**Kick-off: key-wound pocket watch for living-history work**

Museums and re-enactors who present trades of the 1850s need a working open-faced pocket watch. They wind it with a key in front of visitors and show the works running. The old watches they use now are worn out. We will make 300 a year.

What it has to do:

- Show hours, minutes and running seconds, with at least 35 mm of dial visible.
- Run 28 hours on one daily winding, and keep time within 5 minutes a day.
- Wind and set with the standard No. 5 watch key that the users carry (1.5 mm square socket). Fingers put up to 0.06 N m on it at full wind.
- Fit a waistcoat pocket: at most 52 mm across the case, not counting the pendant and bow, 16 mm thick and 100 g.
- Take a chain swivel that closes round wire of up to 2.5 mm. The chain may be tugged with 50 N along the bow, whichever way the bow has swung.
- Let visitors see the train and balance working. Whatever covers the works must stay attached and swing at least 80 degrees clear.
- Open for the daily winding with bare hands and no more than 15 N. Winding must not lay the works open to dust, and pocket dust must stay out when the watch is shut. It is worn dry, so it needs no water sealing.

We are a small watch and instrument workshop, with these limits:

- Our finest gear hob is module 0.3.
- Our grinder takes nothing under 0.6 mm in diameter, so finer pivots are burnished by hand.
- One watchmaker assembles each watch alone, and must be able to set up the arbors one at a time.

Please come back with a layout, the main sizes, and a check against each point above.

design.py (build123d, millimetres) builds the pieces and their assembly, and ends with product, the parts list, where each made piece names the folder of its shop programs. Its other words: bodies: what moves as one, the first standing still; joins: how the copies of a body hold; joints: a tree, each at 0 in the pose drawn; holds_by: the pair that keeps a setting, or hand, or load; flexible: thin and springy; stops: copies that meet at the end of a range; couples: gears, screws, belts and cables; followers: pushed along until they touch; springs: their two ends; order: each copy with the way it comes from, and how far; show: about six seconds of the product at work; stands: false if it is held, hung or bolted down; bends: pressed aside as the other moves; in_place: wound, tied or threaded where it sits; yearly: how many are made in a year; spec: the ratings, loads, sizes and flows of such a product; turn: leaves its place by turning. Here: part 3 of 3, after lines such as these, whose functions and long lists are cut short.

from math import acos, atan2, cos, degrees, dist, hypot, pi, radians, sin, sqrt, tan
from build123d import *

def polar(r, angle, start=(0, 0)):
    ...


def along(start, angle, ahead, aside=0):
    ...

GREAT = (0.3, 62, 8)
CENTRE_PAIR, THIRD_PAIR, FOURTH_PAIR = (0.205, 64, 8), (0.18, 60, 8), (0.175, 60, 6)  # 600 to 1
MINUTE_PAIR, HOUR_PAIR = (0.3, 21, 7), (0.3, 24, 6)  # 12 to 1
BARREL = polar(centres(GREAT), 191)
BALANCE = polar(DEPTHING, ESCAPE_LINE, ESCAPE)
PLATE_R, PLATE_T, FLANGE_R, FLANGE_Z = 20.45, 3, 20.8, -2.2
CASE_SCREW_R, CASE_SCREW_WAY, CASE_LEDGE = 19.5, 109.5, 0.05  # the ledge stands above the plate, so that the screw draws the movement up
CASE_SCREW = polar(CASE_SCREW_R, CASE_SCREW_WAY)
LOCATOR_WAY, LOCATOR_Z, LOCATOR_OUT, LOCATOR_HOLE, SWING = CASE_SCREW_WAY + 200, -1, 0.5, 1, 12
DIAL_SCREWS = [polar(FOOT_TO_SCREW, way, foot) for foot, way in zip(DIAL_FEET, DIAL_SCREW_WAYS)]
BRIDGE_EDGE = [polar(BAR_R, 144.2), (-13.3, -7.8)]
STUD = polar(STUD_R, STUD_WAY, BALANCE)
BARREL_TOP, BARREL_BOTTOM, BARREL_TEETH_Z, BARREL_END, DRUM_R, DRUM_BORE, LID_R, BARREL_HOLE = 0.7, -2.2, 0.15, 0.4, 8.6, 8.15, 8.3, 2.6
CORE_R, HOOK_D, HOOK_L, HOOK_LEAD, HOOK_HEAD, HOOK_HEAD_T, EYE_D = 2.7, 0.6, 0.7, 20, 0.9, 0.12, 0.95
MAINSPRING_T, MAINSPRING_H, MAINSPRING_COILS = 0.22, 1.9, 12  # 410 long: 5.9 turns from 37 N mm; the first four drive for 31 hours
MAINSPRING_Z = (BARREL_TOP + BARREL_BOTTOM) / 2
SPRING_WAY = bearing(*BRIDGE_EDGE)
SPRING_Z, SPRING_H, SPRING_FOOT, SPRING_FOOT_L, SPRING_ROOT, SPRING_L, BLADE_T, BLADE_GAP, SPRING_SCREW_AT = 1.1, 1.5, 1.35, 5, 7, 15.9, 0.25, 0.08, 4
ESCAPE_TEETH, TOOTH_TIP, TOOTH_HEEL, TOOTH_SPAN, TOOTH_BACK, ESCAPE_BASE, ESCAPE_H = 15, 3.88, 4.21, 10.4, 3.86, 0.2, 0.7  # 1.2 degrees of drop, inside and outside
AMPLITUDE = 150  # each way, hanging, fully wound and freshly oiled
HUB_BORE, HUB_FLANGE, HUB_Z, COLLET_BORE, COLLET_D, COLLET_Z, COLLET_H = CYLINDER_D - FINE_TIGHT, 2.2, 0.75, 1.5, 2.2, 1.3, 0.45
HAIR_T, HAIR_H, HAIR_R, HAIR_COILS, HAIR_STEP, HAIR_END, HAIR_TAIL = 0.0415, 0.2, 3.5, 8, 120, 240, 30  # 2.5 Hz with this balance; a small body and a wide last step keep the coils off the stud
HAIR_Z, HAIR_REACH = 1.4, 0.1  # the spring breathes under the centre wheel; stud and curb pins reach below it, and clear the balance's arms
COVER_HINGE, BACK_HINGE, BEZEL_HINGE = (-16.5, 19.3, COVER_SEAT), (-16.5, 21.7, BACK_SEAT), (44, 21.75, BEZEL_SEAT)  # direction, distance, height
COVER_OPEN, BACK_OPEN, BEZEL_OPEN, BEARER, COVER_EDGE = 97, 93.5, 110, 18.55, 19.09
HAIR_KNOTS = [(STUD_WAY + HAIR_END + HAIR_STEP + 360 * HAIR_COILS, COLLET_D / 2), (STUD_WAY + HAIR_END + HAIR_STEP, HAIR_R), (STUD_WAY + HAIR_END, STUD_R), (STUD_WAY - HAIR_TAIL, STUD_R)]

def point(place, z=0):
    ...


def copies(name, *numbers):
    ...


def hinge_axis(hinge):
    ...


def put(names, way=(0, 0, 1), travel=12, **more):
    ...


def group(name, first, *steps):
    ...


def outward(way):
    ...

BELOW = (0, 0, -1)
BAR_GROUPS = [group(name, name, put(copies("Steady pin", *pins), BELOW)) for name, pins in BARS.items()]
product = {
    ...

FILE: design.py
    "followers": [
        {"joint": "escape", "between": ["Escape wheel-1", "Cylinder-1"], "toward": -1, "runs_on": 360 / ESCAPE_TEETH},
        {"joint": "click", "between": ["Click-1", "Ratchet-1"], "toward": -1},
    ],
    "couples": [
        {"follows": "fourth", "drive": "escape", "ratio": -FOURTH_PAIR[2] / FOURTH_PAIR[1], "between": ["Fourth wheel-1", "Escape pinion-1"]},
        {"follows": "third", "drive": "fourth", "ratio": -THIRD_PAIR[2] / THIRD_PAIR[1], "between": ["Third wheel-1", "Fourth pinion-1"]},
        {"follows": "centre", "drive": "third", "ratio": -CENTRE_PAIR[2] / CENTRE_PAIR[1], "between": ["Centre wheel-1", "Third pinion-1"]},
        {"follows": "barrel", "drive": "centre", "ratio": -GREAT[2] / GREAT[1], "between": ["Barrel-1", "Centre pinion-1"]},
        {"follows": "minute", "drive": "set hands", "ratio": -MINUTE_PAIR[2] / MINUTE_PAIR[1], "between": ["Minute wheel-1", "Cannon pinion-1"]},
        {"follows": "hour", "drive": "minute", "ratio": -HOUR_PAIR[2] / HOUR_PAIR[1], "between": ["Hour wheel-1", "Minute pinion-1"]},
    ],

    "springs": [
        {"copy": "Mainspring-1", "from": ["barrel", point(polar(DRUM_BORE - MAINSPRING_T / 2, -HOOK_LEAD, BARREL), MAINSPRING_Z)],
         "to": ["arbor", point(polar(CORE_R + MAINSPRING_T / 2, HOOK_LEAD, BARREL), MAINSPRING_Z)]},
        {"copy": "Hairspring-1", "from": ["frame", point(STUD, HAIR_Z + HAIR_H / 2)], "to": ["balance", point(polar(COLLET_D / 2, HAIR_KNOTS[0][0], BALANCE), HAIR_Z + HAIR_H / 2)]},
        {"copy": "Click spring-1", "from": ["frame", point(along(BRIDGE_EDGE[0], SPRING_WAY, SPRING_ROOT, -BLADE_GAP), SPRING_Z + 1.2)],
         "to": ["click", point(along(BRIDGE_EDGE[0], SPRING_WAY, SPRING_L - 0.2, -BLADE_GAP), SPRING_Z + 1.2)]},
    ],
    "bends": [["Click spring-1", "Click-1"]],
    "order": [
        {"put": ["Middle-1"]},
        put("Pendant-1", (-1, 0, 0)),
        put(copies("Outer knuckle", 1, 2) + copies("Short knuckle", 1, 2)),
        put(copies("Outer knuckle", 3, 4), BELOW),
        put("Bow-1", BELOW),
        group("dust cover", "Dust cover-1", put("Cover knuckle-1", outward(COVER_HINGE[0] + 180))),
        group("back", "Back-1", put("Middle knuckle-1", outward(BACK_HINGE[0] + 180)), put("Thumb ledge-1")),
        group("bezel", "Bezel-1", put("Middle knuckle-2"), put("Glass-1", BELOW)),
        put("@dust cover", travel=50), put("Hinge pin-1", hinge_axis(COVER_HINGE), 25),
        put("@back", outward(BACK_HINGE[0])), put("Back pin-1", hinge_axis(BACK_HINGE), 25),
        group("dial", "Dial-1", put(copies("Dial foot", 1, 2))),
        group("chariot", "Chariot-1", put("Hole jewel-1")),
        group("stone plate", "Stone plate-1", put("Endstone-1")),
        *BAR_GROUPS,
        group("third", "Third pinion-1", put("Third wheel-1", BELOW)),
        group("fourth", "Fourth pinion-1", put("Fourth wheel-1", BELOW)),
        group("escape wheel", "Escape wheel-1", put("Escape collet-1")),
        group("escape", "Escape pinion-1", put("@escape wheel")),
        group("centre", "Centre pinion-1", put("Centre wheel-1")),
        group("minute", "Minute pinion-1", put("Minute wheel-1")),
        group("arbor", "Barrel arbor-1", put("Spring hook-1", outward(HOOK_LEAD))),
        group("barrel", "Barrel-1", {"put": ["Spring hook-2"], "path": [[*polar(-2, -HOOK_LEAD), 0], [0, 0, -6]]}, put("@arbor", BELOW),
              {"put": ["Mainspring-1"], "in_place": "wound"}, put("Barrel lid-1", BELOW)),
        group("balance wheel", "Balance hub-1", put("Balance-1")),
        # The cylinder stands on a knee punch in its notch while the hub is pushed on flush with its end, and the plugs in
        group("balance", "Cylinder-1", put("@balance wheel"), put("Upper plug-1"), put("Lower plug-1", BELOW),
              put(["Hairspring collet-1", "Hairspring-1", "Hairspring stud-1"])),
        group("regulator", "Regulator-1", put("Curb pin-1", BELOW), put("Curb pin-2", BELOW)),
        group("end plate", "End plate-1", put("Endstone-2")),
        group("balance cock", "Balance cock-1", put(copies("Chariot pin", 1, 2), BELOW), put("Hole jewel-2"), put("@regulator"), put("@end plate"), put(copies("End screw", 1, 2), BELOW)),
        group("movement", "Main plate-1",
              put(["Banking pin-1", "Minute post-1"]), put("Locating pin-1", outward(LOCATOR_WAY)), put("@chariot", BELOW), put("Low screw-2", BELOW),
              put("@stone plate", BELOW), put("Stone screw-1", BELOW),
              put("@fourth"), put("@escape"), put("@Escape cock-1"), put("Low screw-1"), put("@third"),
              # The escape wheel is turned until a space between two teeth lets the cylinder through
              put("@balance"), put("@balance cock"),  # the stud is pressed into the cock first, and the two go in together
              put("Bar screw-7"), put("@barrel"), put("@centre"),
              put(["@Barrel bridge-1", "@Centre bridge-1", "@Third cock-1", "@Fourth cock-1"]), put(copies("Bar screw", *range(1, 7))),
              put("Ratchet-1"), put("Click-1"), put("Click screw-1"), put("Click spring-1", outward(SPRING_WAY - 90)), put("Spring screw-1", outward(SPRING_WAY - 90)),
              put("Ratchet cap-1"), put("Centre cup-1"), put(copies("Cap screw", 1, 2, 3, 4)), put("Setting arbor-1"),
              put("Cannon pinion-1", BELOW), put("@minute", BELOW), put("Hour wheel-1", BELOW), put("@dial", BELOW),
              # The dial screws and the case screw are run into the plate beforehand, and are only backed out at their steps
              *[put(f"Dial screw-{k + 1}", turn={"at": point(place), "axis": [0, 0, 1], "angle": -180}) for k, place in enumerate(DIAL_SCREWS)],
              put(["Seconds hand-1", "Hour hand-1"], BELOW), put("Minute hand-1", BELOW)),
        {"put": ["@movement"], "turn": {"at": point(polar(FLANGE_R, LOCATOR_WAY), -PLATE_T), "axis": list(outward(LOCATOR_WAY - 90)), "angle": SWING},  # locating pin first, then swung in
         "path": [[*polar(-0.4, LOCATOR_WAY), 0], [0, 0, -15]]},
        put("Case screw-1", turn={"at": point(CASE_SCREW), "axis": [0, 0, 1], "angle": CASE_SCREW_WAY - 160}),
        put("@bezel", BELOW), put("Hinge pin-2", hinge_axis(BEZEL_HINGE), 25),  # the bezel too is pinned to the empty case, and stands open for the movement
    ],
    "show": [
        {"move": {"wind": 180}, "seconds": 0.8},
        *[{"move": {"balance": angle}, "seconds": 0.5} for angle in (*[-AMPLITUDE, AMPLITUDE] * 3, 0)],
        {"move": {"cover": -COVER_OPEN}, "seconds": 0.6}, {"move": {"back": -BACK_OPEN}, "seconds": 0.6},
        {"move": {"back": 0}, "seconds": 0.5}, {"move": {"cover": 0}, "seconds": 0.5},
    ],
    "stands": False,
    "spec": {"grams": 85, "loads": [{"joint": "wind", "newton_metres": 0.06}, {"on": "Bow-1", "newtons": 50, "way": [0, 0, -1]}]},  # fingers on the key at full wind; a tug on the chain
}
